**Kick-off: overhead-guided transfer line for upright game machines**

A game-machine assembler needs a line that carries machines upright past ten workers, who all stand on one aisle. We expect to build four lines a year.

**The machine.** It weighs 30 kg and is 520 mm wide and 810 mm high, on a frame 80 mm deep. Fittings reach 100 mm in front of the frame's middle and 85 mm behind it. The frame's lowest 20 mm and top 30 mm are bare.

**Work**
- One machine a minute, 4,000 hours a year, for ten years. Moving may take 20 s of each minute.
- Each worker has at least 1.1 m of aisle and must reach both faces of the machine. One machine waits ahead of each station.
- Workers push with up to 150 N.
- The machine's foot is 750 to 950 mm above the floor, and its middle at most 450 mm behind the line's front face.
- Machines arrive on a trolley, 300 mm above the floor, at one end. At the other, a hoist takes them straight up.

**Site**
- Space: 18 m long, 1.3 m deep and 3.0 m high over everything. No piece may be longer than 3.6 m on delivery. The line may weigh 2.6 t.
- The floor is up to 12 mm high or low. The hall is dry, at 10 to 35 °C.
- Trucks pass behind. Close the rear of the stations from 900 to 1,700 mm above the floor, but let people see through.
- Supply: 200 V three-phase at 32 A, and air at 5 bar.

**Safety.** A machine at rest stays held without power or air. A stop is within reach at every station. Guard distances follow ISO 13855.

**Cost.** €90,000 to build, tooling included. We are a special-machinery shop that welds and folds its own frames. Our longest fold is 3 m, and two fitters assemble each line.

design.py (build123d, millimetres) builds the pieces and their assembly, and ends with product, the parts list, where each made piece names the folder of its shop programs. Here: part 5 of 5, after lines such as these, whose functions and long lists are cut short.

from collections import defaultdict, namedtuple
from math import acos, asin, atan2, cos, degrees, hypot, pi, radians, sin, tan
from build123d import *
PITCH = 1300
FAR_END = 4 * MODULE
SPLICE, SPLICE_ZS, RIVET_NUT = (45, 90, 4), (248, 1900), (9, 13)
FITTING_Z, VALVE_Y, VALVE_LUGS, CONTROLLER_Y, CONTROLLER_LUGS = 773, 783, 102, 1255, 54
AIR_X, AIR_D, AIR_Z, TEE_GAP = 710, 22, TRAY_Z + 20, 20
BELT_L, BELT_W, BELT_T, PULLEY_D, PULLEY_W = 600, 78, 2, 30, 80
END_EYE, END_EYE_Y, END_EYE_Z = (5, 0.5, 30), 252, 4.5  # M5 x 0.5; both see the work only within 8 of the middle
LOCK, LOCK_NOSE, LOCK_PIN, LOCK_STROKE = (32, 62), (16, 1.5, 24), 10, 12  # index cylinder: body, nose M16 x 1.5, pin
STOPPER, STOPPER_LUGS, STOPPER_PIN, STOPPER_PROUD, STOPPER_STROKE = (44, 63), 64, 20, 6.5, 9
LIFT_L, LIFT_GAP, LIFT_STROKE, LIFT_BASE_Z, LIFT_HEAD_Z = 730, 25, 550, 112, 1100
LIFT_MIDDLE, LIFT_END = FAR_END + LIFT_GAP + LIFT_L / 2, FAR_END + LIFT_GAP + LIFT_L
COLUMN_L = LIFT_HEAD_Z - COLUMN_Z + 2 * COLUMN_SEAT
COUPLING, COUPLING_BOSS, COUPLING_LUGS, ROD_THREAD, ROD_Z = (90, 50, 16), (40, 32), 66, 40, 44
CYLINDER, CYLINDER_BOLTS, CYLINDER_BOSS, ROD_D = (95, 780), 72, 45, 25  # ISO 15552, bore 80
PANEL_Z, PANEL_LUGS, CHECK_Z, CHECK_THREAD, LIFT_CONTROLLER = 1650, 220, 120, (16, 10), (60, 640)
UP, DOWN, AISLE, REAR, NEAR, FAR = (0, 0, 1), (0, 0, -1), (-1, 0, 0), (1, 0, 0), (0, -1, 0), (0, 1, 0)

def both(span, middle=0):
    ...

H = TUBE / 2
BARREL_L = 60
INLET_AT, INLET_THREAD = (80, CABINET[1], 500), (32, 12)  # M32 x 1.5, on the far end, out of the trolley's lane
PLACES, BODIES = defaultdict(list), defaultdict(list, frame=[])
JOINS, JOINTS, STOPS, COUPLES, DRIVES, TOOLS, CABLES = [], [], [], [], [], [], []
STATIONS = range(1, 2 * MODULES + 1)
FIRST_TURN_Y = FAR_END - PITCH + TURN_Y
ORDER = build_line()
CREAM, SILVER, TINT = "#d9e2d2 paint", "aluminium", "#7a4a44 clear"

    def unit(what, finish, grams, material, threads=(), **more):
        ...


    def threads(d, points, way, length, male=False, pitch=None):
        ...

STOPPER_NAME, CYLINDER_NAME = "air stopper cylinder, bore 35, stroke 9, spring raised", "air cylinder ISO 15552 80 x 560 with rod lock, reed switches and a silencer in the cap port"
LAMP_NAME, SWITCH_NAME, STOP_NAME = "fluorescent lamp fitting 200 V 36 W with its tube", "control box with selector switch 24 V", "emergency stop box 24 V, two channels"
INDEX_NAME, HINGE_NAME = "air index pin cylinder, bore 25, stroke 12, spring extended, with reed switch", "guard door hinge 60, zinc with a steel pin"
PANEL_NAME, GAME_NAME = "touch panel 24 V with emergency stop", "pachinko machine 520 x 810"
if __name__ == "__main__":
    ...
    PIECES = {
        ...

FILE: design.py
        "Lift cylinder": unit(CYLINDER_NAME, SILVER, 8000, "aluminium", threads(10, [(x, y, 0) for x in both(CYLINDER_BOLTS) for y in both(CYLINDER_BOLTS)], UP, 18)
                              + threads(CHECK_THREAD[0], [(0, -CYLINDER[0] / 2, CHECK_Z)], FAR, CHECK_THREAD[1], pitch=1.5)),
        "Lift rod": unit(CYLINDER_NAME, "chrome", 3000, "steel", threads(20, [(0, 0, 0)], DOWN, ROD_THREAD, True, 1.5)),
        "Floating joint": unit("flanged floating coupling for a piston rod M20 x 1.5", "zinc steel", 620, "steel",
                               threads(20, [(0, 0, 0)], UP, COUPLING_BOSS[1], pitch=1.5) + threads(10, [(x, 0, 0) for x in both(COUPLING_LUGS)], UP, COUPLING[2])),
        "Holding valve": unit("pilot-operated check valve with throttle and pressure switch 24 V", SILVER, 160, "aluminium",
                              threads(CHECK_THREAD[0], [(0, 0, 0)], DOWN, CHECK_THREAD[1], True, 1.5)),
        "Lift valve": unit("solenoid valve 5/3, exhaust centre, 24 V 1 W", "light grey plastic", 260, "aluminium"),
        "Guide shaft": unit("hardened and ground shaft 30 x 946, ends tapped M10", "chrome", 5200, "steel",
                            threads(10, [(0, 0, 0)], UP, 22) + threads(10, [(0, 0, COLUMN_L)], DOWN, 22)),
        "Ball bushing": unit("flanged linear ball bushing LMF30UU", "steel", 470, "steel"),
        "Valve": unit("twin solenoid valve 2 x 3/2, vented when off, 24 V 1 W, with throttles", "light grey plastic", 110, "aluminium"),
        "Air unit": unit("air service unit: hose coupling, dump valve 24 V 2 W, two filter regulators with gauges", "light grey paint", 1200, "aluminium"),
        "Air tee": unit("push-in tee 22 with gripping collets and a branch for 6 mm tube", "light grey plastic", 60, "PA6"),
        "Air reducer": unit("push-in stem reducer 22 to 12", "light grey plastic", 15, "PA6"),
        "Air cap": unit("push-in end cap 22 with gripping collet", "light grey plastic", 25, "PA6"),
        "Pipe clip": unit("pipe clip 22", "light grey plastic", 8, "PA6"),
        "Proximity switch": unit("inductive proximity sensor M12, 24 V", "chrome", 30, "brass", threads(12, [(0, 0, 0)], DOWN, BARREL_L, True, 1)),
        "Barrel sensor": unit("photoelectric sensor M12, 24 V", "chrome", 30, "brass", threads(12, [(0, 0, 0)], DOWN, BARREL_L, True, 1)),
        "Photo eye": unit("diffuse photoelectric sensor 24 V", "#0f7f86 plastic", 20, "ABS"),
        "End eye": unit("diffuse photoelectric sensor M5, 24 V, range 20", "chrome", 3, "stainless steel", threads(END_EYE[0], [(0, 0, 0)], DOWN, END_EYE[2], True, END_EYE[1])),
        "Zone controller": unit("zone controller 24 V: four brushless drivers of 5 A, fieldbus with logic supply, 12 inputs, 4 outputs", "black plastic", 800, "ABS",
                                threads(4, [(0, y, 0) for y in both(CONTROLLER_LUGS)], UP, 10)),
        "Power supply": unit("enclosed power supply 200 V to 24 V 15 A, with fuse, overload cut-out and terminal block", "white paint", 950, "aluminium"),
        "Switch box": unit(SWITCH_NAME, "#b9bcb4 plastic", 180, "ABS"),
        "Release knob": unit(SWITCH_NAME, "black plastic", 30, "ABS"),
        "Stop box": unit(STOP_NAME, "#b9bcb4 plastic", 180, "ABS", threads(22, [(0, 0, 66)], DOWN, 22, pitch=1)),
        "Stop button": unit(STOP_NAME, "#c0281e plastic", 30, "ABS", threads(22, [(0, 0, 0)], DOWN, 20, True, 1)),
        "Operator panel": unit(PANEL_NAME, "#e2e6dc plastic", 900, "ABS", threads(22, [(0, -55, 80)], DOWN, 22, pitch=1)),
        "Panel stop button": unit(PANEL_NAME, "#c0281e plastic", 30, "ABS", threads(22, [(0, 0, 0)], DOWN, 20, True, 1)),
        "Light curtain": unit("safety light curtain 24 V, 960 high, with muting", SILVER, 1050, "aluminium"),
        "Cord switch": unit("rope-pull emergency stop switch 24 V, two channels", "#d8b820 paint", 260, "zinc", threads(8, [(0, 0, 0)], UP, 14)),
        "Cord anchor": unit("rope tensioner with counter spring", "zinc steel", 80, "steel", threads(8, [(0, 0, 0)], UP, 14)),
        "Door lock": unit("guard locking safety switch 24 V, two channels", "#c0281e plastic", 280, "PA6"),
        "Door handle": unit("guard door handle with coded bolt", "black plastic", 120, "PA6"),
        "Hinge frame leaf": unit(HINGE_NAME, "black paint", 50, "zinc"),
        "Hinge door leaf": unit(HINGE_NAME, "black paint", 55, "zinc"),
        "Counter box": unit("production counter display 24 V 5 W", "#e2e6dc plastic", 1100, "ABS"),
        "Cabinet": unit("ventilated control cabinet 200 V on levelling feet, with main switch, earth-leakage and branch breakers, transformer, two 24 V supplies, programmable controller and two safety relays with contactors", "#4c554c paint", 70000, "steel",
                        threads(6, [(0, H, SPLICE_ZS[0])], REAR, 16) + threads(INLET_THREAD[0], [INLET_AT], NEAR, INLET_THREAD[1], pitch=1.5)),
        "Mains inlet": unit("mains inlet plug IEC 60309, 200 V 32 A, three poles and earth", "#1c4fa0 plastic", 180, "PA6",
                            threads(INLET_THREAD[0], [(0, 0, 0)], DOWN, INLET_THREAD[1], True, 1.5)),
        "Outlet": unit("twin panel outlet 100 V 15 A", "black plastic", 45, "PC"),
        "Post socket": unit("surface outlet 100 V 15 A", "black plastic", 70, "PC"),
        "Cable tray": unit("perforated cable tray 200 x 60", "#596269 paint", 7100, "steel"),  # the fitter cuts it to length and punches the drop hole
        "Riser duct": unit("slotted wiring duct 30 x 40, self-adhesive", "#5b6672 plastic", 300, "PVC"),
        "Lamp fitting": unit(LAMP_NAME, "white paint", 1900, "steel"),
        "Lamp tube": unit(LAMP_NAME, "white plastic", 180, "glass"),
        "Game frame": unit(GAME_NAME, "oak", 3000, "pine", prop=True),
        "Game door": unit(GAME_NAME, "black plastic", 8000, "ABS", prop=True),
        "Game chassis": unit(GAME_NAME, "#8d8f92 plastic", 12000, "ABS", prop=True),
        "Game tank": unit(GAME_NAME, "#161c24 plastic", 400, "ABS", prop=True),
        "Game corner plate": unit(GAME_NAME, "zinc steel", 60, "steel", prop=True),
        "Game payout unit": unit(GAME_NAME, "black plastic", 400, "ABS", prop=True),
        "Game main board": unit(GAME_NAME, "#5f9a88 plastic", 900, "PC", prop=True),
        "Game payout board": unit(GAME_NAME, "#2f6a58 plastic", 900, "PC", prop=True),
        "Game power board": unit(GAME_NAME, "#39453f plastic", 700, "PC", prop=True),
    }

    def turned(angle):
        return {f"{axis} {k}": angle for axis in ("turntable", "swivel") for k in STATIONS}

    def stoppers(drop):
        return {d["joint"]: drop for d in DRIVES if "stopper" in d["joint"]}

    def index_pins(drop):
        return {f"index pin {k}": drop for k in STATIONS}

    def advance(mm):
        belts = {d["joint"]: mm * 360 / (pi * (PULLEY_D + BELT_T)) for d in DRIVES if d["joint"].endswith("belt")}
        return {"work 1": mm, "work 2": LIFT_MIDDLE - FIRST_TURN_Y, **belts}

    product = {
        "name": "Overhead-guided transfer line",
        "yearly": 4,
        "pieces": PIECES,
        "bodies": BODIES,
        "joins": JOINS,
        "joints": JOINTS,
        "stops": STOPS,
        "couples": COUPLES,
        "drives": DRIVES,
        "tools": TOOLS,
        # Rails: 200 V three-phase, 32 A, from the mains inlet to the cabinet's breakers.
        #   Drive feed, 200 V 16 A, through the line relay's contactor; 10 mm cable in the tray, one drop to each module.
        #   24 V 15 A at each station, from its power supply; 8 mm cable down the riser to the zone controller. Three motors run at once, and peak at 3.9 A each.
        #   Lift drive, 24 V 10 A, from its own supply in the cabinet through the contactors of both relays; 8 mm cable to the lift's zone controller.
        #   Control, 24 V 10 A, never cut: programmable controller, panel, relays, curtain and door lock, and by the fieldbus cable every controller's logic and sensors.
        #   Lighting, 200 V 2 A, in the raceway. Outlets, 100 V 15 A, from the cabinet's transformer, in the trunking.
        #   Earth: a stud on each module frame from its supply's terminal block, on each trunking from its outlet, and on the lift from the cabinet.
        #   Air from the shop's hose, through the dump valve: 5 bar to the main and to the lift's twin valve, 3 bar to the lift valve.
        # A station's sockets, counted from 0: 0 buffer belt, 1 turn, 2 turntable belt and 5 run-out motor (5 A drivers, 5 mm cables with Hall leads);
        #   9, by the terminal block on the gantry (5 mm), swivel valve (two outputs), the swivel's two switches, barrel sensor, release knob and counter;
        #   3 and 4 fieldbus (6 mm); 14 power for drivers and outputs. Leads 2, 7 and 8 pass through the spindle:
        #   they are PUR robot cable, rated for a twist of 360 degrees a metre each way, and hang free from the table to their clamp.
        # The lift's sockets: 5 belt motor, 7 reed switches, 8 pressure switch, 11 lift valve, 12 valve of rod lock and stopper, 4 fieldbus, 14 power.
        # Line relay: both stop buttons and the stop cord (5 and 6 mm cables). It cuts the drive feed, the lift drive and the dump valve (4 mm cable).
        # Lift relay: door lock (5 mm) and light curtain (4 mm). It cuts the lift drive alone: the belt stops, the holding valve shuts and the rod lock closes.
        #   On a restart the lift valve fills the cylinder first; the rod lock's valve opens only above the 1.6 bar that carry the loaded carriage.
        "cables": CABLES,
        "order": ORDER,
        "beside": [name for name in BODIES["frame"] if name.startswith("Game")],
        "spec": {"grams": 2100000, "volts": 200, "watts": 4400,
                 "flows": [{"of": "air", "bar": 5, "in": (AIR_X, FAR_END + 50, AIR_Z), "out": (AIR_X, tee.position.Y, AIR_Z - 30), "bore": 4} for tee in PLACES["Air tee"]]},
        "show": [{"move": index_pins(LOCK_STROKE), "seconds": 0.4},
                 {"move": {**turned(180), "lift": LIFT_STROKE}, "seconds": 3, "steady": True},
                 {"move": {**turned(0), "lift": 0}, "seconds": 3, "steady": True},
                 {"move": {**index_pins(0), **stoppers(STOPPER_STROKE)}, "seconds": 0.4},
                 {"move": advance(PITCH), "seconds": 8, "steady": True},
                 {"move": stoppers(0), "seconds": 0.3}],
    }
